**Driverless tugger for trolley trains**

**Who and why**
- Small factories move crates on trolleys that people now push. They want a compact one-way tractor that follows a floor tape and pulls the train.

**Performance**
- Tows 500 kg on the trolleys' own wheels. The worst route asks for 319 N at the hitch.
- 35 m/min loaded; slower in curves. Tightest curve: 800 mm radius.
- One 8-hour shift per charge: half towing on the level, a quarter empty, a quarter waiting.
- 24 V; about 500 W at full pull and top speed.

**Size and mass, ready to run**
- At most 550 mm wide, 1,350 mm long with its hitch, and 600 mm high.
- At most 175 kg, for the customer's 200 kg lifting table.

**Site**
- Indoors, on dusty concrete: friction 0.4, dips of 10 mm.
- Magnetic tape 50 mm wide, with radio tags in the floor.
- Trolleys have flat steel front plates, 300 × 120 mm, centred 315 to 355 mm above the floor.

**Safety and use**
- ISO 3691-4, including the 200 mm test piece lying on the floor.
- Stands within 0.7 m of detecting a person.
- A power failure must not release the train.
- One person can push the tractor away with a dead battery.
- Panel devices fit 22 mm holes to IEC 60947-5-1.
- Batteries and fuses are reached without taking the body off.

**Business**
- 150 a year, built to order.
- Works cost: EUR 8,000 at most.
- Maker: a sheet-metal and welding shop. There is no budget for press or casting tools, and two fitters build each vehicle.

The designer's answer:

**What the floor and the train ask**

The hitch needs 319 N. With about 30 N for the tractor's own rolling, the drive must give 349 N. On a floor with friction 0.4, that takes 349 / 0.4 = 873 N on the driven wheels. The mass limit rules out simply adding ballast, so grip decides the layout.

**1. Steer with the drive wheels**

Two fixed drive wheels at mid-length would be simplest. At full pull on a dusty floor, however, each tyre needs 349 / 2 = 175 N of the 0.4 × 475 = 190 N that it can grip. The 15 N left over can't turn a tractor with a train behind it. I therefore let fixed rear wheels hold the tail, and put the driven pair on a free vertical pivot. A speed difference turns it.

A steering motor would also work, but it adds a motor, a gear and a driver channel. The price aim speaks against it. The drive follows the tape 312 mm ahead of the rear axle, so an 800 mm curve needs asin(312 / 800) = 23° of swivel; the stops allow 90° each way.

**2. Fold the motors beside the axle**

Each gearmotor is 160 mm long with its brake. Two in line between 50 mm wheels make 420 mm. At the height of the side rails the tyres would sweep a radius of 220 mm, which is all the room there is, before any bearing is added. So one motor lies ahead of the axle and one behind, and each drives its wheel through a 1:1 chain.

- Torque: 349 N × 0.075 m / 2 = 13.1 N·m per wheel; the motors are rated at 16.
- Speed: 35 m/min is 74 rpm on a 150 mm wheel; the motors reach 100.
- Chain: 16 N·m on a 22.9 mm pitch radius is 700 N, or 1,400 N at peak. An 06B-1 chain breaks at about 8.9 kN.
- Bearings: wheel load, chain and traction put about 2.3 kN on the outer 6004 at rated torque and 3.8 kN at peak; its static rating is about 5 kN.

A rocker pin lets the pair tilt 3° each way, so both tyres stay down.

**3. Press the wheels down, and keep the nose down**

Two springs of 3.6 N/mm, compressed by 97 mm, give 347 N each. With the unit's estimated 26 kg, the wheels stand with about 950 N and need a friction of 349 / 950 = 0.37. Setting nuts shift this by 36 N. Springs 6 mm shorter would do on the level, but in a 10 mm dip they would relax to 290 N each, and 349 / 835 = 0.42 is more than the floor gives.

The pull tips the tractor back: 319 N × 0.355 m over the 560 mm from the trailing castors' contact to the rear axle takes 202 N off the castors. Batteries at the tail, 150 mm further back, would take another 108 N. They therefore lie above the drive, centred 38 mm ahead of its pivot. The castor plate is 10 mm thick for its weight. The nose plate is 18 mm: the longer springs take 2 × 3.6 × 6 × 312 / 560 = 24 N off the castors, and the 2.1 kg gained over a 10 mm plate give 2.1 × 9.81 × 671 / 560 = 25 N back.

**4. One guide and one lift**

The saddle that carries the pivot runs on a single size 25 ball rail. The lift pulls 156 mm behind the pivot and needs, with the setting nuts fully tightened, 2 × 419 N of spring plus 255 N of weight, 1,093 N; the actuator gives 1,500. The rail then sees 171 N·m of an estimated 330. Slotted links leave the suspension free until the actuator pulls. On level ground the wheels rise 15 mm, and a hand crank does it with a dead battery.

**5. Hold the train by its plates**

A hook would need an eye on every trolley. Two permanent magnets of 1,200 N each take the plain plates and hold without current; a coil releases them. The bar swings 60° each way, floats 10 mm and tilts 4° in a rubber bush. The clevis bolts on at 355, 335 or 315 mm.

**6. See low, and read the tape cleanly**

The safety scanner hangs through the chin into an open throat. Its plane is 170 mm above the floor, below the top of the 200 mm test piece. A safety edge is the last resort. The tape sensor turns with the drive, 25 mm above the floor. An aluminium hanger holds it 22 mm ahead of a steel shield against the motors' stray field.

**7. Energy**

Two 12 V, 65 Ah lead batteries give about 1,250 usable Wh. The stated shift averages 110 W, so they last about 11 hours. Lithium would save mass that the nose needs, and cost more. At 500 W the current is 21 A, behind a 40 A fuse.

**8. Frame and body**

Folded panels need no dedicated tools, which 150 a year could not repay. The 2 mm shell lifts off a welded plate frame as one piece.

**Making**

- Frame, wheel carrier: S235 plate, laser-cut, MIG-welded, then tapped or bored, so weld distortion doesn't move the seats.
- Shell: DC01 sheet, cut, folded or rolled, TIG-welded and powder-coated. Clinched nuts go in while the panels are flat enough for a press.
- Hatch: aluminium sheet, light enough for its friction hinges.
- Shafts, pivot, housings: C45, turned; bearing seats on the shafts ground.
- Wheels: turned aluminium hubs with polyurethane rubber tyres moulded on.
- Saddle guide seats: flat bar with milled channels; screws clamp the rail and carriage, and the flanks catch an overload.

**Bought**

Gearmotors, chains, bearings, ball rail, castors, actuator, magnets, batteries, scanner, safety relay, driver, switches and sensors.

**Cables**

Motor, brake and tape-sensor leads rise through the pivot's 26 mm bore and loop forward. The shell's harness ends in plugs behind the lamp plate and one lug on the battery's plus pole.

**Assembly and service**

1. Weld and coat frame and shell.
2. Build the wheel carrier, then the swivel and saddle; join them with the rocker pin.
3. Fit castors and rear wheels. Bolt the drive unit under the bridge and hang the actuator.
4. Add the wired electrical plate and the batteries.
5. Set the wheel load on scales with the shell off.
6. Lower the shell, fit eight M6 screws, connect the plugs and then the battery's plus lug.
7. Fit lamp plate and hitch; test brakes and scanner fields.

Batteries come out through the hatch, the rear one first. Fuses unscrew from the rear of the brow.

**Check**

- 319 N pull for 500 kg: motors met, 427 N at the tyres at rated torque, of which 349 are needed. Grip on level, dusty floor: met narrowly, 0.37 needed, once the wheel load is set on scales.
- Grip in a 10 mm dip: not shown. The springs relax to 311 N each, which leaves 2 × 311 + 255 = 877 N on the wheels, where 873 are needed. The 4 N to spare hang on the estimated rolling resistance, so the pull is to be tested in such a dip. Tighter nuts add up to 36 N, but take up to 20 N off the castors. The saddle's droop also ends at 10 mm, so longer spring-post stems, link slots and guide rail have to be worked out for worn tyres.
- Speed: met, up to 47 m/min.
- Curves of 800 mm: missed at full pull. With the hitch at 45° the rear tyres would have to hold 226 × 490 / 312 = 355 N sideways, and on a dusty floor they grip about 164 N. Steady towing on the level, at 0.3 m/s, is to be tested. The hitch's pivot has to move at least 86 mm ahead of the rear axle before release, to 164 × 312 / 226 = 226 mm behind the drive's. That is under the brow, so the shell's back, the drop pin's way out, the longer bar and the tow post have to be worked out. The model doesn't have this change yet: it still shows the hitch's pivot further back.
- Shift: met by estimate, 11 hours; continuous full pull lasts at most 2.5.
- 24 V and 500 W: voltage met; draw to be tested.
- Width: met, 492 mm with both castors turned out.
- Length: met, about 1,200 mm with the hitch swung.
- Height: met, 531 mm, or 544 with the screen flap open.
- Mass: met by estimate. The parts add up to about 156 kg, which the wheel loads above assume, so the first vehicle must be weighed.
- Nose: to be tested before release. At 156 kg an estimated 113 N stays on the castors at rated pull and 45 N at 427 N; a lighter vehicle keeps less.
- Tape and tags: to be tested; the stray field at the tape sensor is unmeasured.
- Trolley plates: met at the three heights; the magnets span 276 × 100 mm. Halfway between two heights they reach the plate's edge or, if centred on it, use up the float, so that is to be tested, and slots in the tow post for heights in between are to be worked out.
- Stop within 0.7 m: to be tested. A ramp of 0.65 m/s² from 0.785 m/s takes 0.47 m, plus delays.
- ISO 3691-4: to be tested.
- Train held without power: met by the magnets' rating, 2 × 1,200 N against a pull of 319 N; their hold on the trolleys' own plates is to be tested.
- Pushing by hand: lift met; push force to be tested.
- Panel holes: met, 22.3 mm; all but the lamps' have a key notch.
- Battery and fuse access: met. The hatch is 392 mm clear across inside its ledge, for batteries 350 mm long, and the fuses unscrew from outside.
- Cost: not costed. Bought parts, shop work and the two fitters' hours have to be added up against the EUR 8,000 before release. The free swivel, lead batteries and tool-free sheet work serve it.

design.py (build123d, millimetres) builds the pieces and their assembly, and ends with product, the parts list, where each made piece names the folder of its shop programs. Its other words: bodies: what moves as one, the first standing still; joins: how the copies of a body hold; joints: a tree, each at 0 in the pose drawn; stops: copies that meet at the end of a range; couples: gears, screws, belts and cables; rolls: how it runs on the floor; springs: their two ends; cables: drawn only; order: each copy with the way it comes from, and how far; show: about six seconds of the product at work; along: threaded on before the wire is fixed; carries: the load of its use; yearly: how many are made in a year; spec: the ratings, loads, sizes and flows of such a product; drives: what moves each axis; tools: tool points with their payload. Part 1 of 5:

FILE: design.py
import math
import re

from build123d import *


# Tape-guided tugger, 500 kg towed. X runs rearward from the bumper's face; it drives toward -X.

# ---- Shell
LENGTH = 950
HALF = 230  # half the width
SKIN = 2  # sheet thickness, and the inside radius of its bends
INSIDE = HALF - SKIN
SKIRT_Z = 30
DECK_Z = 510
UNDER_DECK = DECK_Z - SKIN
DECK_END = 800
NOSE_X = 45
NOSE_Z = 424  # underside of the panel's front edge
SLOPE = 30
CROWN_R = 248  # inside the roll between panel and deck
KNEE_X = NOSE_X + (UNDER_DECK - NOSE_Z) / math.tan(math.radians(SLOPE))
CROWN = Vector(KNEE_X + CROWN_R * math.tan(math.radians(SLOPE / 2)), UNDER_DECK - CROWN_R)
CORNER_R = 35
PANEL_CORNER_R = 38
SEAM_X = 100  # front panel meets side panel
CHIN_Z = 190
THROAT_X = 135
APRON_X = 26
APRON_Z = 85
BROW_Z = 425
BROW_CHAMFER = 30
BACK_X = 710
FENDER_Z = 250
FENDER_Y = 100
NOTCH_X = (172, 330)
NOTCH_Z = 96
ARCH_Z = 112
ARCH_R = 104

# ---- Control panel, screen well, hatch
CONTROL_ROW = 42  # up the slope from the front edge
SELECTOR_Y = 112
BUTTON_PITCH = 54
STOP_Y = -170
SPEAKER_Y = 170
SPEAKER_PITCH, SPEAKER_DEPTH, SPEAKER_FLANGE = 33, 18, 3
BEZEL = (29.5, 11)
BUTTON_DEPTH = 52
STOP_DISC = (60, 1)
PANEL_HOLE, PANEL_NOTCH = 22.3, (3.6, 3.2)  # IEC 60947-5-1; the notch keeps a device from turning
WELL_X, WELL_Z = 208, 474  # middle of the floor
WELL_SLOPE = 15
WELL_HALF = 86
WELL_FRONT = 56  # down the floor from its middle
WELL_WALL = 23.5  # front wall; the shut flap lies on it
WELL_END = 270
WELL_ANGLE = 27.5  # front edge of the opening, round the crown
SCREEN = (102, 128, 5)
SCREEN_CUT = (93, 119)  # 4.3 inch panel cut-out
SCREEN_DEPTH = 27
DISPLAY = (66, 98)
CLAMP_SCREW_Y, CLAMP_DEPTH = 35, SCREEN_DEPTH + 0.6  # its legs bear first; the screws spring its back home, with 60 N each
GAP = 1.5  # round flap and hatch
FLAP_HINGE_Y = 55
FLAP_STUDS = (20, 16)  # across and along the pin
FLAP_KNUCKLE, FLAP_STUD_L = 4.8, 7
FLAP_REST_X, FLAP_REST = 312, (12, 6)  # the open flap lies on two rubber pads
FLAP_GRIP, FLAP_GRIP_ANGLE = (40, 12), 24  # on its outer face, round the crown
HATCH_X = (330, 785)
HATCH_HALF = 206
LEDGE = 10
HATCH_HINGE_Y = 157
HATCH_SCREWS = 30  # square pitch
HATCH_HINGE_L, HATCH_BARREL, HATCH_LEAF = 50, 13, 6
LATCH_X, LATCH_DEPTH = 752, 10
REAR_ROW_Z = 466
ISOLATOR_Y, HITCH_SOCKET_Y, SOCKET_Y = -150, -40, 140
FUSES = {"Main": (40, -205), "Control": (10, -95), "Charge": (25, 90)}  # amperes and place; changed from outside
ISOLATOR_DEPTH, SOCKET_DEPTH, FUSE_DEPTH = 52, 28, 50
CLIPS_X, CLIP_Z, CLIP_RING = (340, 490, 640), 440, (18, 21)  # they carry the shell's harness
CLIPBOARD, CLIPBOARD_AT = (334, 230, 8), (567, -50)
MOUSE_AT, MOUSE_TURN = (617, -58), -10
TAPE_ROLL, TAPE_ROLL_AT, TAPE_ROLL_TURN = (120, 150, 80), (720, 165), -50

# ---- Front
LAMP_PLATE = (380, 150)
LAMP_PLATE_Z = 281
LAMP_OPENING = (336, 132)
LAMP_SCREWS = (360, 126)
LAMP_Y, LAMP_Z, LAMP_D, LAMP_DEPTH = 143, 278, 70, 22
WINDOW = (72, 90)
WINDOW_Z = 292
PANE = (110, 102, 3)
PANE_STUDS = (92, 72)
UPPER_SENSOR = (64, 64, 36)  # looks through the window for loads that overhang the scanner's plane
# The safety scanner hangs head down through the chin. Its plane lies 170 above the floor, and the open throat leaves it 99 degrees to each side
SCANNER, SCANNER_HEAD = (80, 80, 44), (62, 56, 42)  # body; head at its root, at its tip, and its length
SCANNER_X, SCANNER_HOLE = 96, 65
SCANNER_Z = CHIN_Z + SKIN + 1 + SCANNER[2]  # its base
SCANNER_SCREWS = 40
BRACKET, BRACKET_SCREWS = (40, 44, 70), 118  # width, half span, reach of a foot
READER_OPENING = (38, 64)
READER_OPENING_AT = (102, 42)
READER_LAMP_AT = (62, 12)
READER = (84, 100, 22)
READER_X = 90
READER_STUDS, READER_FLANGE = 120, 4
BUMPER_Z = 60
BUMPER_H = 42
EDGE_LEAD, EDGE_NOTCH = (218, 45), (16, 10)  # the lead is at the end that slides on last, and drops into open notches
RAIL_WEB = 3
RAIL_SCREWS = 130  # pitch
END_PLATE = (74, 38)
END_PLATE_X, END_PLATE_Z = 8, 52  # rubber: they fold away and leave the safety edge its travel
END_SCREWS_X = (42, 68)

# ---- Frame
FRAME_HALF = 224
RAIL_T = 4
PLATE_T = 6
HEAVY_T = 8
THICK_T = 10  # also the castor plate, whose weight helps to hold the nose down against the pull
NOSE_T = 18  # the nose plate, for its weight too
FRAME_X = THROAT_X + SKIN
FRAME_Z = 100  # castors bolt on here
FRAME_FRONT_Z = 186
BULKHEAD_X = 296
BULKHEAD_Z = 196
BRIDGE_Z = 300
BRIDGE_TOP = BRIDGE_Z + PLATE_T
FRAME_END = 702
TAIL_Z = 45
TAIL_HALF = 98
TAIL_TOP = FENDER_Z - SKIN
POST_X = LENGTH - SKIN - THICK_T
POST_HALF = 52
POST_TOP = 408
GUSSET_Y = 18
SWEEP_R = 228  # kept clear for the drive unit's sensor
SWEEP_GATE = (160, 200)  # width and top of the rear bulkhead's opening, through which the motors swing
NOSE_SCREWS = [(y, 158) for y in (-208, -70, 70, 208)]
FENDER_SCREWS = [(x, 113) for x in (815, 850)]
SHELL_HOLE, SHELL_SLOT, SHELL_WASHER = 8.5, 4, (6.4, 17, 3)  # takes up the stray of two weldments
LEAD_HOLES, LEAD_BUSHING = [(172, -60), (172, 60)], (25.4, 20.6, 28.6)  # hole, bore, rim
SOCKET_POST_X, SOCKET_POST_Y, SOCKET_POST = 170, 105, (44, 326)  # width and top; their sockets face the lamp opening
HARNESS_Z, HARNESS_SOCKET = 226, (30, 28, 21)  # coupling thread, barrel, depth
LEAD_Z, LEAD_SOCKET = (266, 306), (12, 16, 15)

# ---- Castors and rear wheels
CASTOR_X, CASTOR_Y = 232, 178
CASTOR_D, CASTOR_W, CASTOR_TRAIL, CASTOR_T = 75, 25, 30, 2.5
CASTOR_HOLES = (61.5, 51.5)
REAR_X = 822
REAR_D = 180
REAR_HUB_D, REAR_BOSS = 140, 60
REAR_FACE = 207  # from the middle plane
TYRE_W = 50
REAR_PACK = 135  # where its bearings begin
CAP_D, CAP_PCD, CAP_SEAT = 88, 68, 198
CAP_THREAD = 14
HUB_RECESS = (64, 124, 22)  # inside, outside and depth, in the inner face
STUB_PCD, STUB_FLANGE, AXLE_THREAD = 52, TAIL_HALF + 10, 12
BEARING = (20, 42, 12)  # 6004
BEARING_GAP = 20
STUB_SEAT, HUB_SEAT = 19.99, 41.98  # g6 and N7: the outer rings turn
SHAFT_SEAT = 20.01  # k6: the inner rings turn
PACK = 2 * BEARING[2] + BEARING_GAP
SEAT_END = REAR_PACK + PACK - 1

# ---- Drive unit; Y is measured from its middle plane
# With the batteries ahead of it, the vehicle's weight holds 470 N m about the rear axle. The drive wheels stand with 950 N, so the rated pull needs a friction of 0.37.
# The castors keep 315 N at rest, 113 N at the rated pull and 45 N at the driver's limit of 427 N; they would lift at 498 N
DRIVE_X = 510
DRIVE_D = 150
DRIVE_HUB_D = 120
AXLE_Z = DRIVE_D / 2
TRACK = 120
CHEEK_Y = 42
CHEEK_OUT = CHEEK_Y + HEAVY_T
CHEEK_HALF = 169
CHEEK_Z = (28, 122, 138)  # foot, waist, shoulder
HORN_X = (16, 30)
HOUSING_D, HOUSING_PCD = 54, 76
HOUSING_FLANGE = CHEEK_OUT + 6
DRIVE_PACK = 14
SPROCKET_Y = DRIVE_PACK + PACK + 10
SPROCKET_T, SPROCKET_L, SPROCKET_HUB, TEETH = 5.3, 25, 34, 15
CHAIN_Y = SPROCKET_Y + SPROCKET_T / 2
CHAIN_PITCH, ROLLER, LINKS = 9.525, 6.35, 40  # ISO 606 06B-1
PITCH_R = CHAIN_PITCH / 2 / math.sin(math.pi / TEETH)
CENTRES = (LINKS - TEETH) / 2 * CHAIN_PITCH
KEY_Y, KEY_FLOOR, KEYWAY = SPROCKET_Y + SPROCKET_L / 2, 6.5, (20, 6)  # DIN 6885, 6 x 6
WEB_Y = (106, 118)
SHAFT_FLANGE, SHAFT_FLANGE_D = WEB_Y[0] - 10, 64
WHEEL_PCD = 46
MOTOR_FLANGE = 80
MOTOR_SCREWS = 66.5  # square pitch
MOTOR_PILOT, MOTOR_SHAFT = 35, 15
MOTOR_LENGTHS = (55, 65, 40)  # gearhead, motor, brake
MOTOR_KEY_Z, MOTOR_KEY_FLOOR = 19, 4.5  # DIN 6885, 5 x 5
TENSION = 3  # each way, in the motor's slots
GUARD_X = (-164, -60, 47)  # front end, end of its foot, rear end
GUARD_Y, GUARD_Z = 84, (30, 120)
GUARD_KEY_HOLE, GUARD_OIL_HOLE = 8, (-100, 6)
GUARD_END_X = GUARD_X[2] + 0.5
GUARD_SCREWS = [(x, 131) for x in (-145, -75)]
END_Z = 90
SENSOR = (140, 45, 17)
SENSOR_Z = 25  # above the floor
SENSOR_SCREWS = [(y, 55) for y in (-28, 28)]
HANGER_SCREWS = [(y, 108) for y in (-26, 26)]
HANGER_T, HANGER_REACH, HANGER_Z = 3, 22, (40, 84, 120)  # the sensor stands this far ahead of the shield; foot, step and top
SHIELD = (240, 92)  # soft steel, across the whole of motor, brake and chain guard, and alike on both sides of the tape
ROCKER_Z = 130
ROCK = 3
YOKE_X, YOKE_Y, YOKE_TOP = 52, 50, 172
YOKE_SCREWS = (36, 54)
HORN_Z = 163.4  # meets the yoke at the end of the rock
LUG_X = 55.5
BUSH_FLANGE = 3
SMALL_BUSH = (16, 22, 16, 28)  # bore, outside, length, flange
ROCKER_CLIP_X, ROCKER_PIN_D = 69, SMALL_BUSH[0] - 0.04
SWIVEL = 90
SWIVEL_BEARING = (40, 68, 15)  # 6008
PIVOT_SEAT = 40.01  # k6
SWIVEL_Z = 194
SWIVEL_GAP = 28
SWIVEL_TOP = SWIVEL_Z + 2 * SWIVEL_BEARING[2] + SWIVEL_GAP
SWIVEL_D, SWIVEL_PCD, SWIVEL_FOOT = 84, 106, 188
SPIGOT_D, PIVOT_D, PIVOT_FLANGE = 36, 90, YOKE_TOP + 12
CABLE_BORE = 26
PIVOT_TOP, HOUSING_TOP = SWIVEL_TOP + 12, SWIVEL_TOP + 4
ENCODER_RING, ENCODER_HEAD = (40.1, 56, 7), (32, 16, 8)
ENCODER_Y, ENCODER_SCREWS, ENCODER_THREAD = -36.5, 20, 10
FINGER, FINGER_X, FINGER_Z, FINGER_HOLE = (8, 40), 23, 178, 7.98
BUFFER_R, BUFFER_D, BUFFER_L = 54, 15, 14
BUFFER_ANGLE = SWIVEL + math.degrees(math.asin((BUFFER_D + FINGER[0]) / 2 / BUFFER_R))
BUFFER_HOLES = [tuple(Vector(BUFFER_R, 0).rotate(Axis.Z, side * BUFFER_ANGLE))[:2] for side in (-1, 1)]
SADDLE_Z = 200
SADDLE_TOP = SADDLE_Z + THICK_T
POST_Y = 100
POST_D, POST_STEM, POST_HOLE, POST_THREAD = 28, 14, 17, 19  # the stems run free in the saddle
SETTING_THREAD, SETTING_NUT, SETTING = (35, 1.5, 20), (52, 8), 5  # M35 x 1.5 and its length; DIN 981 KM7; its travel each way, which is 36 N on the wheels
DROOP, RISE = 10, 15
BUMP = RISE + 2  # the lift's end switch acts before the saddle meets its stop
DROOP_WASHER = (8.4, 24, 2)
HEAD_Z = BRIDGE_Z - THICK_T
HEAD_SCREWS = [(x, side * y) for x, y in ((-42, 90), (127, 55)) for side in (-1, 1)]  # X runs toward the guide, which stands ahead of the swivel
HEAD_SLOT, CABLE_OPENING = (62, 140), 100  # reach and width: the cables loop down in it and pass on both sides of the guide
SPRING_D, SPRING_WIRE, SPRING_COILS, SPRING_FREE = 49, 4, 8, 169  # 3.6 N/mm: 347 N each as fitted, 311 N in a 10 mm dip, 401 N lifted
SPRING_POCKET = (50, 5)
SPRING_Z = (SADDLE_TOP - SPRING_POCKET[1], HEAD_Z - SETTING - SETTING_NUT[1])
# One size 25 ball rail guides the saddle. It bears 330 N m; the wheels at their grip put up to 140 on it, and the lift 170
GUIDE_RAIL, GUIDE_WAIST, GUIDE_PITCH, GUIDE_THREAD = (23, 22, 112), (16.6, 8, 14), 60, 12  # width, height, length
CARRIAGE, CARRIAGE_BODY, CARRIAGE_FLANGE = (70, 58, 36), (46, 84, 5.5), 10  # block and its height; body with end caps, and its gap
CARRIAGE_SCREWS = (57, 45)
CARRIAGE_Z = HEAD_Z - BUMP - CARRIAGE_BODY[1] / 2 - 0.5
GUIDE_Z = HEAD_Z - GUIDE_RAIL[2] / 2
SEAT_T, SEAT_LIP, SEAT_CHAMFER = 14, 4, 0.5  # rail and carriage lie in milled channels: their screws clamp them, and the flanks catch an overload
RAIL_PLAY, CARRIAGE_PLAY = 0.2, 0.3  # in the channels, so that any bought rail and carriage goes in
UPRIGHT_X, UPRIGHT = 70, (80, 80)  # on the saddle's front edge, with a land for a fillet weld above and below it
GUIDE_X = UPRIGHT_X + SEAT_T + CARRIAGE[2]
GUIDE_HANGER = 80  # its weld runs round onto both lips, beside the carriage's path

# ---- Lift
LIFT_X = 666  # behind the batteries
STROKE = DROOP + RISE
LIFT_PIN_Z = 262
ACTUATOR_IN = 130  # pin to pin
EYE_Z = LIFT_PIN_Z + ACTUATOR_IN + STROKE
FORK = 10.5  # half the room between two lugs
GANTRY, GANTRY_T = (42, 70, 105), 3  # width, half span, reach of a foot
GANTRY_Z = EYE_Z + 14
GANTRY_SCREW_Y = 92
LIFT_SOCKET_Y, CRANK_Y = -46, -22  # the hand crank takes a 6 mm hexagon key, under the hatch
LIFT_OPENING, LIFT_OPENING_Y = (50, 90), -19  # the actuator comes and goes with the drive unit
CLEVIS_PIN, PIN_PLAY = (6, 38, 35.2), 0.3  # shank, length, head to groove
EYE_SCREW, EYE_HOLE = (6, 30, 5, 9.5), 6.2  # ISO 7379 shoulder and thread; a key reaches it under the hatch

# ---- Batteries and electrics
BATTERY = (166, 350, 175)
BATTERY_X = 472  # between the two; the front one slides back to come out, once the rear one is out
HANDHOLD, HANDHOLD_Y, HANDHOLD_BAR = (80, 60, 34), 135, (16, 10)
TRAY, TRAY_OPENING = (340, 358, 36), (240, 250)
MAT_T = 6
BATTERY_Z = BRIDGE_TOP + SKIN + MAT_T
TERMINAL = (62, 157, 159)  # from the middle of a battery's floor
LUG = (25, 3.5, 1.5)  # reach, barrel radius, thickness
TRAY_SCREWS = (290, 310)
ROD_Y, ROD_L, STRAP_W = 187, 200, 25
RACK_X = BULKHEAD_X - SKIN
RACK_HALF = 200
RACK_TOP = 440
RACK_SCREWS = [(y, z) for y in (-180, 180) for z in (212, 284)]
GROMMETS, GROMMET = [(-30, 262), (30, 262)], (25, 19, 31, 2)
BOARD, BOARD_CORNER, BOARD_HOLE = (120, 110, 1.6), 3, 3.2
BOARD_AT = (108, 261)
BOARD_HOLES = [(x, y) for x in (-55, 55) for y in (-50, 50)] + [(0, 0)]
BOARD_RISE, BOARD_PLUG_H = 10, 19
PLUG_PITCH, PLUG_INSET = 19.5, 6
PLUG_SIDES = {0: ("speaker", "selector", "screen", "relay", "supply"), 90: ("swivel", "yellow", "green", "white"), 180: ("driver", "tape", "reader", "scanner", "lamps"), 270: ("safety", "magnets", "lift", "brakes")}  # clockwise
PLUG_L = 34
DRIVER = (112, 100, 36)
DRIVER_AT = (-106, 256)
DRIVER_SCREWS = (102, 70)
DRIVER_RISE, DRIVER_BASE = 6, 3
DIN_Z = 376
DIN_LENGTH = 360
DIN_SCREWS = 168  # pitch
MODULE_H, SHOULDER = 84, 55
MODULES = {"first stop": 8, "contactor": 45, "second contactor": 45, "minus": 28, "converter": 55, "relay": 45, "monitor": 23, "last stop": 8}  # widths
MODULES_FROM = -150

# ---- Hitch
HITCH_X, HITCH_Z = 1000, 355
HITCH_TURN = -5
HITCH_SWING = 60
HITCH_ROWS = 20  # pitch of the three height settings; at the lowest the bar still swings clear of the fenders
HITCH_BOLT_Y, HITCH_BOLT_Z = 38, 30
HITCH_FLOAT, HITCH_TILT = 10, 4  # each way: the bar follows the trolley over steps and ramps
RUBBER_BUSH, RUBBER_SLEEVE, RUBBER_WALL = (45, 40), (22, 44), 2  # outside and length; bore and length
SLEEVE_END = RUBBER_SLEEVE[1] / 2 + BUSH_FLANGE
SEAT_BUSH = (16, 22, 20, 28)  # seats the spring and ends the float
UPPER_JAW, LOWER_JAW, JAW_HOLE = SLEEVE_END + HITCH_FLOAT, -SLEEVE_END - HITCH_FLOAT - SEAT_BUSH[2], 16.5  # inner faces
HITCH_SPRING_D, HITCH_SPRING_WIRE, HITCH_SPRING_COILS, HITCH_SPRING_FREE = 27, 2.2, 4, 45  # 3.9 N/mm: it carries the bar's 70 N at mid-float
HITCH_SPRING_FITTED = -SLEEVE_END - LOWER_JAW - BUSH_FLANGE
JAW_REACH = HITCH_X - POST_X - 2 * THICK_T
TONGUE_Z, TONGUE_R = RUBBER_BUSH[1] / 2 - THICK_T, 31
TONGUE_SHOULDER = (4, 10)  # behind the pin, radius
CROSSBAR_X = 60
CROSSBAR = (246, 70)
BLOCK = (70, 70, 40)
BLOCK_Y = 88
BLOCK_SCREWS, BLOCK_THREAD, BLOCK_SINK = 46, 18, (18, 14)
LEVER_HOLE = (12, 20, 26)  # across, deep, from the crossbar
MAGNET_D, MAGNET_H = 100, 32
PIN_HEAD, PIN_THREAD, CLIP_HOLE = 20, 19, 3.7
PIN_HOLE_Z = LOWER_JAW - UPPER_JAW - 2 * THICK_T - 3
HANDLE_TURN = -60
HANDLE = (10, 36, 40, 35, 25)  # rod, upright, bend radius, angle, tip

# ---- Threads: pitch, clearance hole, socket head, button head and its height, key, nut across flats and its height
METRIC = {
    3: (0.5, 3.4, 5.5, 5.7, 1.65, 2.5, 5.5, 2.4),
    4: (0.7, 4.5, 7, 7.6, 2.2, 3, 7, 3.2),
    5: (0.8, 5.5, 8.5, 9.5, 2.75, 4, 8, 4.7),
    6: (1, 6.6, 10, 10.5, 3.3, 5, 10, 5.2),
    8: (1.25, 9, 13, 14, 4.4, 6, 13, 6.8),
    10: (1.5, 11, 16, 17.5, 5.5, 8, 16, 8.4),
    12: (1.75, 13.5, 18, 21, 6.6, 10, 18, 10.8),
}
CLINCH = {3: (4.2, 6.3, 1.5), 4: (5.4, 7.9, 2), 5: (6.4, 8.7, 2)}  # shank, body, height
STANDOFF = {3: 4.2, 4: 7.1}

UP, DOWN, FORE, AFT, LEFT, RIGHT = (0, 0, 1), (0, 0, -1), (-1, 0, 0), (1, 0, 0), (0, -1, 0), (0, 1, 0)
LOW = (Align.CENTER, Align.CENTER, Align.MIN)
HIGH = (Align.CENTER, Align.CENTER, Align.MAX)
FLIP = Rot(180, 0, 0)


def sloped(x, z, angle):
    """A plane through (x, 0, z) that rises toward the rear."""
    return Plane((x, 0, z), Vector(1, 0).rotate(Axis.Y, -angle), Vector(0, 0, 1).rotate(Axis.Y, -angle))


def across(x):
    """A plane across the vehicle: its X is the vehicle's Y, its Y is up, and it faces aft."""
    return Plane.YZ.offset(x)


def along(y):
    """A plane along the vehicle: its X is the vehicle's X, its Y is up, and it faces left."""
    return Plane.XZ.offset(-y)


PANEL = sloped(NOSE_X, NOSE_Z, SLOPE).offset(SKIN)
WELL = sloped(WELL_X, WELL_Z, WELL_SLOPE)


def clear(d):
    """Radius of the clearance hole for a screw."""
    return METRIC[d][1] / 2


def grid(dx, dy, at=(0, 0)):
    """The corners of a rectangle; a row of two if one side is 0."""
    return sorted({(at[0] + i * dx / 2, at[1] + j * dy / 2) for i in (-1, 1) for j in (-1, 1)})


def circle_of(pcd, count, start=45):
    """Points on a pitch circle."""
    return [tuple(Vector(pcd / 2, 0).rotate(Axis.Z, start + 360 / count * k))[:2] for k in range(count)]


def strip(points, t, *radii):
    """Section of a bent sheet: the points follow one face, the metal lies to their left, the radii are inside ones."""
    face = [Vector(p) for p in points]
    left = [(b - a).normalized().rotate(Axis.Z, 90) for a, b in zip(face, face[1:])]
    back = [p + (a + b) * (t / (1 + a.dot(b))) for p, a, b in zip(face, left[:1] + left, left + left[-1:])]
    with BuildSketch() as section:
        Polygon(*face, *back[::-1], align=None)
        for k in range(1, len(face) - 1):
            r = radii[min(k, len(radii)) - 1]
            inner, outer = (back[k], face[k]) if left[k - 1].cross(left[k]).Z > 0 else (face[k], back[k])
            fillet(section.vertices().sort_by_distance(outer)[0], r + t)
            fillet(section.vertices().sort_by_distance(inner)[0], r)
    return section.sketch


def rings(*rows):
    """Half section of a turned piece, from rows of (bore, outside, from, to) along Z."""
    with BuildSketch(Plane.XZ) as section:
        for bore, outside, z0, z1 in rows:
            with Locations(((bore + outside) / 4, (z0 + z1) / 2)):
                Rectangle((outside - bore) / 2, z1 - z0)
    return section.sketch


def rims(part, *places):
    """The round edges at (diameter, z) of a turned piece."""
    return [e for e in part.edges().filter_by(GeomType.CIRCLE) if any(abs(2 * e.radius - d) + (e.arc_center - Vector(0, 0, z)).length < 0.001 for d, z in places)]


def keyed_hole(d):
    """A panel device's hole, with the notch for its key."""
    with BuildSketch() as hole:
        Circle(d / 2)
        with Locations((d / 2, 0)):
            Rectangle(*PANEL_NOTCH)
    return hole.sketch


def corners(sketch, *places):
    """The sketch's corners nearest to these places."""
    return [sketch.vertices().sort_by_distance(Vector(p))[0] for p in places]


def at(point, way=UP, x_way=None):
    """A place whose Z points this way."""
    return Plane(origin=point, x_dir=x_way, z_dir=way).location


MOTOR_SOCKET = at((5, -MOTOR_FLANGE / 2 - 14, 12 - sum(MOTOR_LENGTHS[:2])), AFT, UP)
BRAKE_LEAD = at((0, -MOTOR_FLANGE / 2 - 8, 28 - sum(MOTOR_LENGTHS)), LEFT)
SET_SCREW = at((0, 0, SPROCKET_L / 2), AFT)
SCREEN_SOCKET = at((-28, 0, -SCREEN_DEPTH), DOWN)
SCANNER_SOCKET = at((SCANNER[0] / 2, 0, SCANNER[2] / 2), AFT)
READER_SOCKET = at((28, -READER[1] / 2, -13), LEFT)
SENSOR_SOCKET = at((0, SENSOR_Z + SENSOR[1], SENSOR[2] / 2), RIGHT)
LIFT_SOCKET = at((LIFT_SOCKET_Y, 0, 14), DOWN)
RING_SCREW = at((0, 0, ENCODER_RING[2] / 2), RIGHT)

# ======== Shell: laser-cut, bent, TIG-welded, ground flush and powder-coated as one


def under_top():
    """Side view of the room under panel and deck."""
    with BuildSketch() as room:
        Polygon((NOSE_X, SKIRT_Z), (DECK_END - SKIN, SKIRT_Z), (DECK_END - SKIN, UNDER_DECK), (KNEE_X, UNDER_DECK), (NOSE_X, NOSE_Z), align=None)
        fillet(corners(room, (KNEE_X, UNDER_DECK)), CROWN_R)
        fillet(corners(room, (DECK_END, UNDER_DECK)), SKIN)
    return room.sketch


def top_section():
    return strip([(NOSE_X, NOSE_Z), (KNEE_X, UNDER_DECK), (DECK_END - SKIN, UNDER_DECK), (DECK_END - SKIN, BROW_Z)], SKIN, CROWN_R, SKIN)


def well_opening(gap):
    """Side view of the opening over the screen, less a gap at each end."""
    edge = Vector(0, 1).rotate(Axis.Z, WELL_ANGLE - math.degrees(gap / CROWN_R))
    with BuildSketch() as wedge:
        Polygon(CROWN + edge * (CROWN_R / 2), (WELL_END - gap, CROWN.Y + CROWN_R / 2), (WELL_END - gap, DECK_Z + CROWN_R), CROWN + edge * (2 * CROWN_R), align=None)
    return wedge.sketch


CONTROLS_Y = (SELECTOR_Y, BUTTON_PITCH, 0, -BUTTON_PITCH)
FLAP_PIN_X = WELL_END - GAP / 2
HATCH_PIN_X = HATCH_X[0] + GAP / 2
FLAP_HOLES = [p for y in (-FLAP_HINGE_Y, FLAP_HINGE_Y) for p in grid(*FLAP_STUDS, (FLAP_PIN_X, y))]
HATCH_HOLES = [p for y in (-HATCH_HINGE_Y, HATCH_HINGE_Y) for p in grid(HATCH_SCREWS, HATCH_SCREWS, (HATCH_PIN_X, y))]
DECK_STUD_HOLES, FLAP_STUD_HOLES = [p for p in FLAP_HOLES if p[0] > FLAP_PIN_X], [p for p in FLAP_HOLES if p[0] < FLAP_PIN_X]
DECK_NUT_HOLES, HATCH_NUT_HOLES = [p for p in HATCH_HOLES if p[0] < HATCH_PIN_X], [p for p in HATCH_HOLES if p[0] > HATCH_PIN_X]
SPEAKER_HOLES = grid(SPEAKER_PITCH, SPEAKER_PITCH, (CONTROL_ROW, SPEAKER_Y))


def make_top_panel():
    with BuildPart() as top:
        extrude(Plane.XZ * top_section(), HALF, both=True)
        with BuildSketch(PANEL):  # front corners
            Rectangle(2 * PANEL_CORNER_R, 2 * HALF)
            with Locations((HALF, 0)):
                RectangleRounded(2 * HALF, 2 * HALF, PANEL_CORNER_R, mode=Mode.SUBTRACT)
        extrude(amount=-SKIN, mode=Mode.SUBTRACT)
        with BuildSketch(PANEL):  # controls and speaker
            with Locations([(CONTROL_ROW, y) for y in (*CONTROLS_Y, STOP_Y)]):
                add(keyed_hole(PANEL_HOLE))
            with Locations((CONTROL_ROW, SPEAKER_Y), *[(CONTROL_ROW + u, SPEAKER_Y + v) for u, v in circle_of(12, 6, 0) + circle_of(23, 12, 15)]):
                Circle(1.5)
            with Locations(SPEAKER_HOLES):
                Circle(1.5)
        extrude(amount=-SKIN, mode=Mode.SUBTRACT)
        extrude(Plane.XZ * well_opening(0), WELL_HALF, both=True, mode=Mode.SUBTRACT)
        with BuildSketch(Plane.XY.offset(UNDER_DECK)):  # hatch opening and hinges
            with Locations((sum(HATCH_X) / 2, 0)):
                RectangleRounded(HATCH_X[1] - HATCH_X[0], 2 * HATCH_HALF, 10)
            with Locations(DECK_STUD_HOLES):
                Circle(clear(3))
            with Locations(DECK_NUT_HOLES):
                Circle(CLINCH[5][0] / 2)
        extrude(amount=SKIN, mode=Mode.SUBTRACT)
        with BuildSketch(across(DECK_END - SKIN)):  # isolator, charge socket, fuses and hitch socket
            with Locations([(y, REAR_ROW_Z) for y in (ISOLATOR_Y, SOCKET_Y, *(y for _, y in FUSES.values()))]):
                add(keyed_hole(PANEL_HOLE))
            with Locations((HITCH_SOCKET_Y, REAR_ROW_Z)):
                add(keyed_hole(LEAD_SOCKET[1] + 0.3))
        extrude(amount=SKIN, mode=Mode.SUBTRACT)
    return top.part


def make_side_panel():
    with BuildPart() as side:
        with BuildSketch(Plane.XZ):
            add(under_top())
            Polygon((0, APRON_Z), (THROAT_X, APRON_Z), (THROAT_X, CHIN_Z), (SEAM_X, CHIN_Z), (SEAM_X, DECK_Z), (0, DECK_Z), align=None, mode=Mode.SUBTRACT)
            Polygon((BACK_X, FENDER_Z), (DECK_END, FENDER_Z), (DECK_END, BROW_Z), (BACK_X + BROW_CHAMFER, BROW_Z), (BACK_X, BROW_Z - BROW_CHAMFER), align=None, mode=Mode.SUBTRACT)
            with Locations((APRON_X, SKIRT_Z)):
                Rectangle(THROAT_X - APRON_X, APRON_Z - SKIRT_Z, align=Align.MIN)
            with Locations((BACK_X, SKIRT_Z)):
                Rectangle(LENGTH - BACK_X, FENDER_Z - SKIRT_Z, align=Align.MIN)
            with Locations((NOTCH_X[0], SKIRT_Z)):  # the castor swings out through the notch
                Rectangle(NOTCH_X[1] - NOTCH_X[0], NOTCH_Z - SKIRT_Z, align=Align.MIN, mode=Mode.SUBTRACT)
            with Locations((REAR_X, 0)):  # wheel arch
                SlotCenterToCenter(2 * ARCH_Z, 2 * ARCH_R, rotation=90, mode=Mode.SUBTRACT)
            with Locations([(x, END_PLATE_Z) for x in END_SCREWS_X]):
                Circle(CLINCH[4][0] / 2, mode=Mode.SUBTRACT)
            with Locations((APRON_X, EDGE_LEAD[1])):  # for the safety edge's lead, behind the end plate
                RectangleRounded(*EDGE_NOTCH, 3, mode=Mode.SUBTRACT)
        extrude(amount=SKIN)
        fillet([side.edges().filter_by(Axis.Y).sort_by_distance((x, 0, z))[0] for x, z in ((APRON_X, APRON_Z), (LENGTH, FENDER_Z))], 2 * SKIN)
    return side.part


def make_front_panel():
    rise = math.tan(math.radians(SLOPE))
    middle = Vector(NOSE_X + CORNER_R, HALF - CORNER_R)
    with BuildPart() as front:
        extrude(Plane.XY.offset(CHIN_Z) * strip([(SEAM_X, HALF), (NOSE_X, HALF), (NOSE_X, -HALF), (SEAM_X, -HALF)], SKIN, CORNER_R - SKIN), DECK_Z - CHIN_Z)
        with BuildPart(mode=Mode.SUBTRACT):  # the top edge follows the slope, and is square to the sheet all the way
            for turn in range(0, 91, 15):
                out = Vector(-1, 0).rotate(Axis.Z, -turn)
                with BuildSketch(Plane(middle + out * CORNER_R + Vector(0, 0, NOSE_Z + CORNER_R * (1 + out.X) * rise), out, out.cross(Vector(UP)))):
                    Rectangle(6 * SKIN, DECK_Z - NOSE_Z + SKIN, align=(Align.CENTER, Align.MIN))
            loft()
            with BuildSketch(along(HALF + SKIN)):
                Polygon((middle.X, NOSE_Z + CORNER_R * rise), (KNEE_X, UNDER_DECK), (KNEE_X, DECK_Z), (middle.X, DECK_Z), align=None)
            extrude(amount=3 * SKIN)
            mirror(about=Plane.XZ)
        with Locations((NOSE_X, 0, NOSE_Z)):
            Box(4 * SKIN, 2 * middle.Y, DECK_Z, align=LOW, mode=Mode.SUBTRACT)
        with BuildSketch(across(NOSE_X)):
            with Locations((0, LAMP_PLATE_Z)):
                RectangleRounded(*LAMP_OPENING, 10)
                with Locations(grid(*LAMP_SCREWS)):
                    Circle(CLINCH[4][0] / 2)
        extrude(amount=SKIN, mode=Mode.SUBTRACT)
    return front.part


BRACKET_HOLES = grid(0, BRACKET_SCREWS, (SCANNER_X, 0))


def make_chin_panel():
    with BuildPart() as chin:
        extrude(Plane.XZ * strip([(NOSE_X + SKIN, CHIN_Z), (THROAT_X, CHIN_Z), (THROAT_X, APRON_Z)], SKIN, SKIN), INSIDE, both=True)
        with BuildSketch():
            with Locations((NOSE_X + HALF, 0)):
                RectangleRounded(2 * INSIDE, 2 * INSIDE, CORNER_R - SKIN)
        extrude(amount=DECK_Z, mode=Mode.INTERSECT)
        with BuildSketch(across(THROAT_X)):
            with Locations(NOSE_SCREWS):
                Circle(SHELL_HOLE / 2)
        extrude(amount=SKIN, mode=Mode.SUBTRACT)
        with BuildSketch(Plane.XY.offset(CHIN_Z)):  # for the scanner
            with Locations((SCANNER_X, 0)):
                Circle(SCANNER_HOLE / 2)
            with Locations(BRACKET_HOLES):
                Circle(CLINCH[4][0] / 2)
        extrude(amount=SKIN, mode=Mode.SUBTRACT)
    return chin.part


RAIL_HOLES = [((k - 1.5) * RAIL_SCREWS, BUMPER_Z) for k in range(4)]
READER_HOLES = grid(0, READER_STUDS, (READER_X, READER_OPENING_AT[1]))


def make_apron():
    with BuildPart() as apron:
        extrude(Plane.XZ * strip([(FRAME_X, APRON_Z), (APRON_X, APRON_Z), (APRON_X, BUMPER_Z - BUMPER_H / 2)], SKIN, SKIN), INSIDE, both=True)
        with BuildSketch(Plane.XY.offset(APRON_Z)):
            with Locations(READER_OPENING_AT):
                RectangleRounded(*READER_OPENING, 2)
            with Locations(READER_LAMP_AT):
                Circle(5)
            with Locations(READER_HOLES):
                Circle(2)
        extrude(amount=-SKIN, mode=Mode.SUBTRACT)
        with BuildSketch(across(APRON_X)):
            with Locations(RAIL_HOLES):
                Circle(CLINCH[5][0] / 2)
            with Locations((INSIDE, EDGE_LEAD[1] - EDGE_NOTCH[1] / 2)):  # for the safety edge's lead
                RectangleRounded(2 * EDGE_NOTCH[0], 2 * EDGE_NOTCH[1], 3)
        extrude(amount=SKIN, mode=Mode.SUBTRACT)
    return apron.part


def make_back_panel():
    with BuildPart() as back:
        extrude(Plane.XZ * strip([(BACK_X, FENDER_Z), (BACK_X, BROW_Z - BROW_CHAMFER), (BACK_X + BROW_CHAMFER, BROW_Z), (DECK_END - SKIN, BROW_Z)], SKIN, SKIN), INSIDE, both=True)
    return back.part


def make_right_fender():
    with BuildPart() as fender:
        extrude(along(INSIDE) * strip([(LENGTH, SKIRT_Z), (LENGTH, FENDER_Z), (BACK_X - SKIN, FENDER_Z)], SKIN, SKIN), INSIDE - FENDER_Y, dir=LEFT)
        with BuildSketch(Plane.XY.offset(FENDER_Z)), Locations(FENDER_SCREWS):
            SlotCenterToCenter(SHELL_SLOT, SHELL_HOLE)
        extrude(amount=-SKIN, mode=Mode.SUBTRACT)
    return fender.part


def make_left_fender():
    with BuildPart() as fender:
        add(mirror(make_right_fender(), Plane.XZ, mode=Mode.PRIVATE))
    return fender.part


def make_hatch_ledge():
    with BuildPart() as ledge:
        with BuildSketch(Plane.XY.offset(UNDER_DECK - SKIN)) as frame:
            with Locations((HATCH_X[0] + 3 * LEDGE, 0)):
                Rectangle(HATCH_X[1] - HATCH_X[0] - 2 * LEDGE, 2 * (HATCH_HALF + LEDGE), align=(Align.MIN, Align.CENTER))
                Rectangle(HATCH_X[1] - HATCH_X[0] - 4 * LEDGE, 2 * (HATCH_HALF - LEDGE), align=(Align.MIN, Align.CENTER), mode=Mode.SUBTRACT)
            fillet(frame.vertices(), 5)
        extrude(amount=SKIN)
    return ledge.part


def make_screen_well():
    foot = WELL.from_local_coords((-WELL_FRONT, 0, 0))
    lip = WELL.from_local_coords((-WELL_FRONT, 0, WELL_WALL))
    rear = (WELL_END - WELL_X) / math.cos(math.radians(WELL_SLOPE))
    heel = WELL.from_local_coords((rear, 0, 0))
    flat = rear - SKIN * math.tan(math.radians(45 - WELL_SLOPE / 2)) + WELL_FRONT - SKIN
    with BuildPart() as well:
        start = Plane(WELL.from_local_coords((SKIN - WELL_FRONT, 0, 0)), RIGHT, WELL.x_dir)
        extrude(start * strip([(WELL_HALF, 50), (WELL_HALF, 0), (-WELL_HALF, 0), (-WELL_HALF, 50)], SKIN, SKIN), flat, dir=WELL.x_dir)
        extrude(Plane.XZ * under_top(), HALF, both=True, mode=Mode.INTERSECT)
        extrude(Plane.XZ * strip([(WELL_END, UNDER_DECK), (heel.X, heel.Z), (foot.X, foot.Z), (lip.X, lip.Z)], SKIN, SKIN), WELL_HALF - SKIN, both=True)
        with BuildSketch(WELL):
            Rectangle(*SCREEN_CUT)
        extrude(amount=-SKIN, mode=Mode.SUBTRACT)
    return well.part


def make_screen_flap():
    with BuildPart() as flap:
        extrude(Plane.XZ * top_section(), WELL_HALF - GAP, both=True)
        extrude(Plane.XZ * well_opening(GAP), WELL_HALF, both=True, mode=Mode.INTERSECT)
        with Locations([(x, y, DECK_Z) for x, y in FLAP_STUD_HOLES]):
            Hole(clear(3), 2 * SKIN)
    return flap.part


def make_flap_grip():
    with BuildPart() as grip:
        with BuildSketch(Plane.YZ) as outline:
            Rectangle(*FLAP_GRIP, align=(Align.CENTER, Align.MIN))
            fillet(outline.vertices().group_by(Axis.Y)[-1], 8)
        extrude(amount=SKIN / 2, both=True)
    return grip.part


def make_hatch():
    with BuildPart() as hatch:
        with BuildSketch(Plane.XY.offset(UNDER_DECK)):
            with Locations((sum(HATCH_X) / 2, 0)):
                RectangleRounded(HATCH_X[1] - HATCH_X[0] - 2 * GAP, 2 * (HATCH_HALF - GAP), 10 - GAP)
            with Locations(HATCH_NUT_HOLES):
                Circle(CLINCH[5][0] / 2, mode=Mode.SUBTRACT)
            with BuildSketch(mode=Mode.SUBTRACT), Locations((LATCH_X, 0)):  # two flats keep the latch from turning
                Circle(9.6)
                Rectangle(20, 16.2, mode=Mode.INTERSECT)
        extrude(amount=SKIN)
    return hatch.part


def make_screen_clamp():
    reach = SCREEN_CUT[1] / 2 + 6
    with BuildPart() as clamp:
        extrude(Plane.YZ * strip([(reach, -SKIN), (reach, -CLAMP_DEPTH), (-reach, -CLAMP_DEPTH), (-reach, -SKIN)], SKIN, SKIN), 15, both=True)
        with Locations(grid(0, 2 * CLAMP_SCREW_Y)):
            Hole(clear(4))
    return clamp.part


LAMP_HOLES = grid(2 * LAMP_Y, 0, (0, LAMP_Z))
PANE_HOLES = grid(*PANE_STUDS, (0, WINDOW_Z))
LAMP_SCREW_HOLES = grid(*LAMP_SCREWS, (0, LAMP_PLATE_Z))


def make_lamp_plate():
    with BuildPart() as plate:
        with BuildSketch(across(NOSE_X - SKIN)):
            with Locations((0, LAMP_PLATE_Z)):
                RectangleRounded(*LAMP_PLATE, 6)
            with Locations((0, WINDOW_Z)):
                RectangleRounded(*WINDOW, 2, mode=Mode.SUBTRACT)
            with Locations(LAMP_HOLES):
                Circle(PANEL_HOLE / 2, mode=Mode.SUBTRACT)
            with Locations(PANE_HOLES):
                Circle(2, mode=Mode.SUBTRACT)
            with Locations(LAMP_SCREW_HOLES):
                Circle(clear(4), mode=Mode.SUBTRACT)
        extrude(amount=SKIN)
    return plate.part


def make_window():  # a dark grade that passes infrared
    with BuildPart() as pane:
        with BuildSketch(across(NOSE_X)):
            with Locations((0, WINDOW_Z)):
                RectangleRounded(*PANE[:2], 5)
            with Locations(PANE_HOLES):
                Circle(clear(4), mode=Mode.SUBTRACT)
        extrude(amount=PANE[2])
    return pane.part


def make_scanner_bracket():
    wide, span, reach = BRACKET
    foot, top = CHIN_Z + 2 * SKIN, SCANNER_Z + SKIN
    with BuildPart() as bracket:
        extrude(Plane.YZ * strip([(reach, foot), (span + SKIN, foot), (span + SKIN, top), (-span - SKIN, top), (-span - SKIN, foot), (-reach, foot)], SKIN, SKIN), wide / 2, both=True)
        with Locations(grid(0, SCANNER_SCREWS) + grid(0, BRACKET_SCREWS)):
            Hole(clear(4), top)
    return bracket.part


RAIL_PROFILE = [(0, -8), (5.5, -8), (5.5, -14), (8, -14), (8, -5.5), (RAIL_WEB, -5.5), (RAIL_WEB, 5.5), (8, 5.5), (8, 14), (5.5, 14), (5.5, 8), (0, 8)]


def make_bumper_rail():
    with BuildPart() as rail:
        with BuildSketch():
            Polygon(*RAIL_PROFILE, align=None)
        extrude(amount=HALF - 1, both=True)
        with BuildSketch(Plane.YZ):
            with Locations([(0, y) for y, _ in RAIL_HOLES]):
                Circle(clear(5))
        extrude(amount=4, mode=Mode.SUBTRACT)
    return rail.part


def make_bumper_end():
    with BuildPart() as end:
        with BuildSketch(Plane.XZ):
            with Locations((END_PLATE_X + END_PLATE[0] / 2, END_PLATE_Z)):
                RectangleRounded(*END_PLATE, 4)
            with Locations([(x, END_PLATE_Z) for x in END_SCREWS_X]):
                Circle(clear(4), mode=Mode.SUBTRACT)
        extrude(amount=SKIN)
    return end.part


# ======== Frame: laser-cut plate, MIG stitch-welded in a fixture, then drilled, tapped and powder-coated

BETWEEN = FRAME_HALF - RAIL_T
CASTOR_BOLT_HOLES = [p for y in (-CASTOR_Y, CASTOR_Y) for p in grid(*CASTOR_HOLES, (CASTOR_X, y))]
HEAD_HOLES = [(DRIVE_X - x, y) for x, y in HEAD_SCREWS]
POST_HOLES = grid(0, 2 * POST_Y, (DRIVE_X, 0))
TRAY_HOLES = grid(*TRAY_SCREWS, (BATTERY_X, 0))
ROD_HOLES = grid(BATTERY[0], 2 * ROD_Y, (BATTERY_X, 0))
GANTRY_HOLES = grid(0, 2 * GANTRY_SCREW_Y, (LIFT_X, 0))
FENDER_HOLES = [(x, s * y) for s in (-1, 1) for x, y in FENDER_SCREWS]


def make_side_rail():
    start, end = FRAME_X + NOSE_T, FRAME_END - RAIL_T
    with BuildPart() as rail:
        with BuildSketch(Plane.XZ):
            Polygon((start, FRAME_Z), (end, FRAME_Z), (end, BRIDGE_Z), (BULKHEAD_X, BRIDGE_Z), (BULKHEAD_X - BRIDGE_Z + FRAME_FRONT_Z, FRAME_FRONT_Z), (start, FRAME_FRONT_Z), align=None)
            with Locations(grid(180, 0, ((BULKHEAD_X + end) / 2, (FRAME_Z + BRIDGE_Z) / 2))):
                RectangleRounded(155, 135, 25, mode=Mode.SUBTRACT)
        extrude(amount=RAIL_T)
    return rail.part


def make_nose_plate():
    with BuildPart() as plate:
        with BuildSketch(across(FRAME_X)):
            with Locations((0, (FRAME_Z + FRAME_FRONT_Z) / 2)):
                Rectangle(2 * FRAME_HALF, FRAME_FRONT_Z - FRAME_Z)
            with Locations(NOSE_SCREWS):
                Circle(3, mode=Mode.SUBTRACT)
        extrude(amount=NOSE_T)
    return plate.part


def make_castor_plate():
    with BuildPart() as plate:
        with BuildSketch(Plane.XY.offset(FRAME_Z)):
            with Locations((FRAME_X + NOSE_T, 0)):
                Rectangle(BULKHEAD_X - FRAME_X - NOSE_T, 2 * BETWEEN, align=(Align.MIN, Align.CENTER))
            with Locations((DRIVE_X, 0)):
                Circle(SWEEP_R, mode=Mode.SUBTRACT)
            with Locations(CASTOR_BOLT_HOLES):
                Circle(clear(8), mode=Mode.SUBTRACT)
            with Locations(LEAD_HOLES):
                Circle(LEAD_BUSHING[0] / 2, mode=Mode.SUBTRACT)
        extrude(amount=THICK_T)
    return plate.part


def make_socket_post():
    (wide, top), foot = SOCKET_POST, FRAME_Z + THICK_T
    with BuildPart() as post:
        with BuildSketch(Plane.YZ) as outline:
            with Locations((0, foot)):
                Rectangle(wide, top - foot, align=(Align.CENTER, Align.MIN))
            fillet(outline.vertices().group_by(Axis.Y)[-1], 15)
            for z, socket in ((HARNESS_Z, HARNESS_SOCKET), *[(z, LEAD_SOCKET) for z in LEAD_Z]):
                with Locations(Location((0, z), 90)):
                    add(keyed_hole(socket[1] + 0.3), mode=Mode.SUBTRACT)
        extrude(amount=RAIL_T)
    return post.part


def make_front_bulkhead():
    with BuildPart() as plate:
        with BuildSketch(across(BULKHEAD_X)):
            with Locations((0, BULKHEAD_Z)):
                Rectangle(2 * BETWEEN, BRIDGE_Z - BULKHEAD_Z, align=(Align.CENTER, Align.MIN))
            with Locations((0, 254)):
                RectangleRounded(310, 70, 15, mode=Mode.SUBTRACT)
            with Locations(RACK_SCREWS):
                Circle(3, mode=Mode.SUBTRACT)
        extrude(amount=PLATE_T)
    return plate.part


def make_bridge():
    with BuildPart() as bridge:
        with BuildSketch(Plane.XY.offset(BRIDGE_Z)):
            with Locations((BULKHEAD_X, 0)):
                Rectangle(FRAME_END - BULKHEAD_X, 2 * FRAME_HALF, align=(Align.MIN, Align.CENTER))
            with Locations(grid(0, 330, (BATTERY_X, 0))):
                RectangleRounded(120, 70, 20, mode=Mode.SUBTRACT)
            with Locations((DRIVE_X, 0)):  # room for the cable loop
                RectangleRounded(CABLE_OPENING, CABLE_OPENING, 25, mode=Mode.SUBTRACT)
            with Locations((LIFT_X, LIFT_OPENING_Y)):
                RectangleRounded(*LIFT_OPENING, 20, mode=Mode.SUBTRACT)
            with Locations(POST_HOLES):
                Circle(10, mode=Mode.SUBTRACT)
            with Locations(HEAD_HOLES):
                Circle(clear(10), mode=Mode.SUBTRACT)
            with Locations(TRAY_HOLES + ROD_HOLES + GANTRY_HOLES):
                Circle(3, mode=Mode.SUBTRACT)
        extrude(amount=PLATE_T)
    return bridge.part

def make_rear_bulkhead():
    with BuildPart() as plate:
        with BuildSketch(across(FRAME_END - RAIL_T)):
            with Locations((0, TAIL_Z)):
                Rectangle(2 * FRAME_HALF, BRIDGE_Z - TAIL_Z, align=(Align.CENTER, Align.MIN))
            RectangleRounded(SWEEP_GATE[0], 2 * SWEEP_GATE[1], 25, mode=Mode.SUBTRACT)
            with Locations(grid(2 * (TAIL_HALF + 60), 0, (0, 170))):
                RectangleRounded(70, 180, 25, mode=Mode.SUBTRACT)
        extrude(amount=RAIL_T)
    return plate.part


def make_tail_rail():
    top = TAIL_TOP - PLATE_T
    with BuildPart() as rail:
        with BuildSketch(Plane.XZ):
            with Locations((FRAME_END, TAIL_Z)):
                Rectangle(POST_X - FRAME_END, top - TAIL_Z, align=Align.MIN)
            with Locations(((FRAME_END + POST_X) / 2, 183)):
                RectangleRounded(185, 76, 25, mode=Mode.SUBTRACT)
            with Locations(grid(142, 0, (REAR_X, 95))):
                RectangleRounded(50, 56, 18, mode=Mode.SUBTRACT)
            with Locations((REAR_X, REAR_D / 2)):
                Circle(12.5, mode=Mode.SUBTRACT)
                with Locations(circle_of(STUB_PCD, 4)):
                    Circle(4, mode=Mode.SUBTRACT)
        extrude(amount=HEAVY_T)
    return rail.part


def make_tail_deck():
    with BuildPart() as deck:
        with BuildSketch(Plane.XY.offset(TAIL_TOP - PLATE_T)):
            with Locations((FRAME_END, 0)):
                Rectangle(POST_X - FRAME_END, 2 * (TAIL_HALF + 8), align=(Align.MIN, Align.CENTER))
            with Locations((sum(x for x, _ in FENDER_SCREWS) / 2, 0)):
                RectangleRounded(64, 2 * (FENDER_SCREWS[0][1] + 12), 8)
            with Locations(FENDER_HOLES):
                Circle(3, mode=Mode.SUBTRACT)
        extrude(amount=PLATE_T)
    return deck.part


def make_tow_post():
    with BuildPart() as post:
        with BuildSketch(across(POST_X)) as outline:
            with Locations((0, TAIL_Z)):
                Rectangle(2 * TAIL_HALF, TAIL_TOP - TAIL_Z, align=(Align.CENTER, Align.MIN))
                Rectangle(2 * POST_HALF, POST_TOP - TAIL_Z, align=(Align.CENTER, Align.MIN))
            fillet(corners(outline, *grid(2 * POST_HALF, POST_TOP - TAIL_TOP, (0, (POST_TOP + TAIL_TOP) / 2))), 12)
            with Locations((0, 135)):
                RectangleRounded(135, 135, 25, mode=Mode.SUBTRACT)
            with Locations((0, HITCH_Z - HITCH_ROWS)), GridLocations(2 * HITCH_BOLT_Y, HITCH_ROWS, 2, 6):
                Circle(clear(10), mode=Mode.SUBTRACT)
        extrude(amount=THICK_T)
    return post.part


def make_post_gusset():
    with BuildPart() as gusset:
        with BuildSketch(Plane.XZ):
            Polygon((-90, 0), (0, 0), (0, 130), (-12, 130), (-90, 12), align=None)
        extrude(amount=PLATE_T / 2, both=True)
    return gusset.part


def make_battery_tray():
    long, wide, high = TRAY
    with BuildPart() as tray:
        extrude(Plane.XZ * strip([(-long / 2, high), (-long / 2, 0), (long / 2, 0), (long / 2, high)], SKIN, SKIN), wide / 2 - 2 * SKIN, both=True)
        extrude(Plane.YZ * strip([(-wide / 2, high), (-wide / 2, 0), (wide / 2, 0), (wide / 2, high)], SKIN, SKIN), long / 2 - 2 * SKIN, both=True)
        with BuildSketch():
            with Locations(grid(*TRAY_SCREWS)):
                Circle(clear(6))
            RectangleRounded(*TRAY_OPENING, 15)  # over the drive unit's bolts
        extrude(amount=SKIN, mode=Mode.SUBTRACT)
    return tray.part


def make_battery_mat():
    with BuildPart() as mat:
        with BuildSketch():
            RectangleRounded(TRAY[0] - 4 * SKIN, TRAY[1] - 4 * SKIN, 5)
            with Locations(grid(*TRAY_SCREWS)):
                Circle(7, mode=Mode.SUBTRACT)
            RectangleRounded(*TRAY_OPENING, 15, mode=Mode.SUBTRACT)
        extrude(amount=MAT_T)
    return mat.part


def make_battery_strap():
    with BuildPart() as strap:
        with BuildSketch():
            RectangleRounded(STRAP_W, 2 * ROD_Y + 16, 8)
            with Locations(grid(0, 2 * ROD_Y)):
                Circle(clear(6), mode=Mode.SUBTRACT)
        extrude(amount=RAIL_T)
    return strap.part


BOARD_POSTS = [(BOARD_AT[0] - x, BOARD_AT[1] + y) for x, y in BOARD_HOLES]
DRIVER_POSTS = grid(*DRIVER_SCREWS, DRIVER_AT)
DIN_HOLES = [(k * DIN_SCREWS, DIN_Z) for k in (-1, 0, 1)]


def make_electrical_plate():
    with BuildPart() as plate:
        edge = BULKHEAD_X - 20
        extrude(Plane.XY.offset(BULKHEAD_Z) * strip([(edge, -RACK_HALF), (BULKHEAD_X, -RACK_HALF), (BULKHEAD_X, RACK_HALF), (edge, RACK_HALF)], SKIN, SKIN), RACK_TOP - BULKHEAD_Z, dir=UP)
        with BuildSketch(across(RACK_X)):
            for places, r in ((RACK_SCREWS, clear(6)), (GROMMETS, GROMMET[0] / 2), (BOARD_POSTS, STANDOFF[3] / 2), (DRIVER_POSTS, STANDOFF[4] / 2), (DIN_HOLES, CLINCH[4][0] / 2)):
                with Locations(places):
                    Circle(r)
        extrude(amount=SKIN, mode=Mode.SUBTRACT)
    return plate.part


def make_control_board():
    with BuildPart() as board:
        with BuildSketch():
            RectangleRounded(*BOARD[:2], BOARD_CORNER)
            with Locations(BOARD_HOLES):
                Circle(BOARD_HOLE / 2, mode=Mode.SUBTRACT)
        extrude(amount=BOARD[2])
    return board.part


# ======== Rear wheels; Z is the distance from the vehicle's middle plane


def make_stub_axle():
    flange, seat_end = STUB_FLANGE, SEAT_END
    with BuildPart() as axle:
        revolve(rings((0, 24.95, TAIL_HALF - 6, TAIL_HALF), (0, 70, TAIL_HALF, flange), (0, 26, flange, REAR_PACK), (0, STUB_SEAT, REAR_PACK, seat_end), (0, AXLE_THREAD, seat_end, CAP_SEAT - 1)), Axis.Z)
        revolve(rings((9.4, AXLE_THREAD, seat_end, seat_end + 3)), Axis.Z, mode=Mode.SUBTRACT)  # thread relief
        chamfer(rims(axle, (24.95, TAIL_HALF - 6), (70, TAIL_HALF), (70, flange), (STUB_SEAT, seat_end)), 0.8)
        chamfer(rims(axle, (AXLE_THREAD, CAP_SEAT - 1)), 1.2)
        with Locations(circle_of(STUB_PCD, 4)):
            Hole(clear(8), flange)
    return axle.part


def bearing_bore(seat, start):
    """Bore for two 6004 bearings and their spacer, with the groove of a DIN 472 ring before them."""
    return rings((0, seat, start - 6, start + PACK), (0, 44.5, start - 1.85, start))


def turned_rear_hub():
    inner = REAR_FACE - TYRE_W
    with BuildPart() as hub:
        revolve(rings((36, REAR_BOSS, REAR_PACK - 6, inner), (36, REAR_HUB_D, inner, CAP_SEAT), (CAP_D + 4, REAR_HUB_D, CAP_SEAT, REAR_FACE)), Axis.Z)
        revolve(bearing_bore(HUB_SEAT, REAR_PACK), Axis.Z, mode=Mode.SUBTRACT)
        chamfer(rims(hub, (HUB_SEAT, REAR_PACK - 6), (REAR_BOSS, REAR_PACK - 6), (CAP_D + 4, REAR_FACE)), 1)
    return hub.part


def make_rear_hub():
    inner = REAR_FACE - TYRE_W
    with BuildPart() as hub:
        add(turned_rear_hub())
        revolve(rings((*HUB_RECESS[:2], inner, inner + HUB_RECESS[2])), Axis.Z, mode=Mode.SUBTRACT)
        with Locations([(x, y, CAP_SEAT) for x, y in circle_of(CAP_PCD, 8, 22.5)]):
            Hole(2.5, CAP_THREAD)
    return hub.part
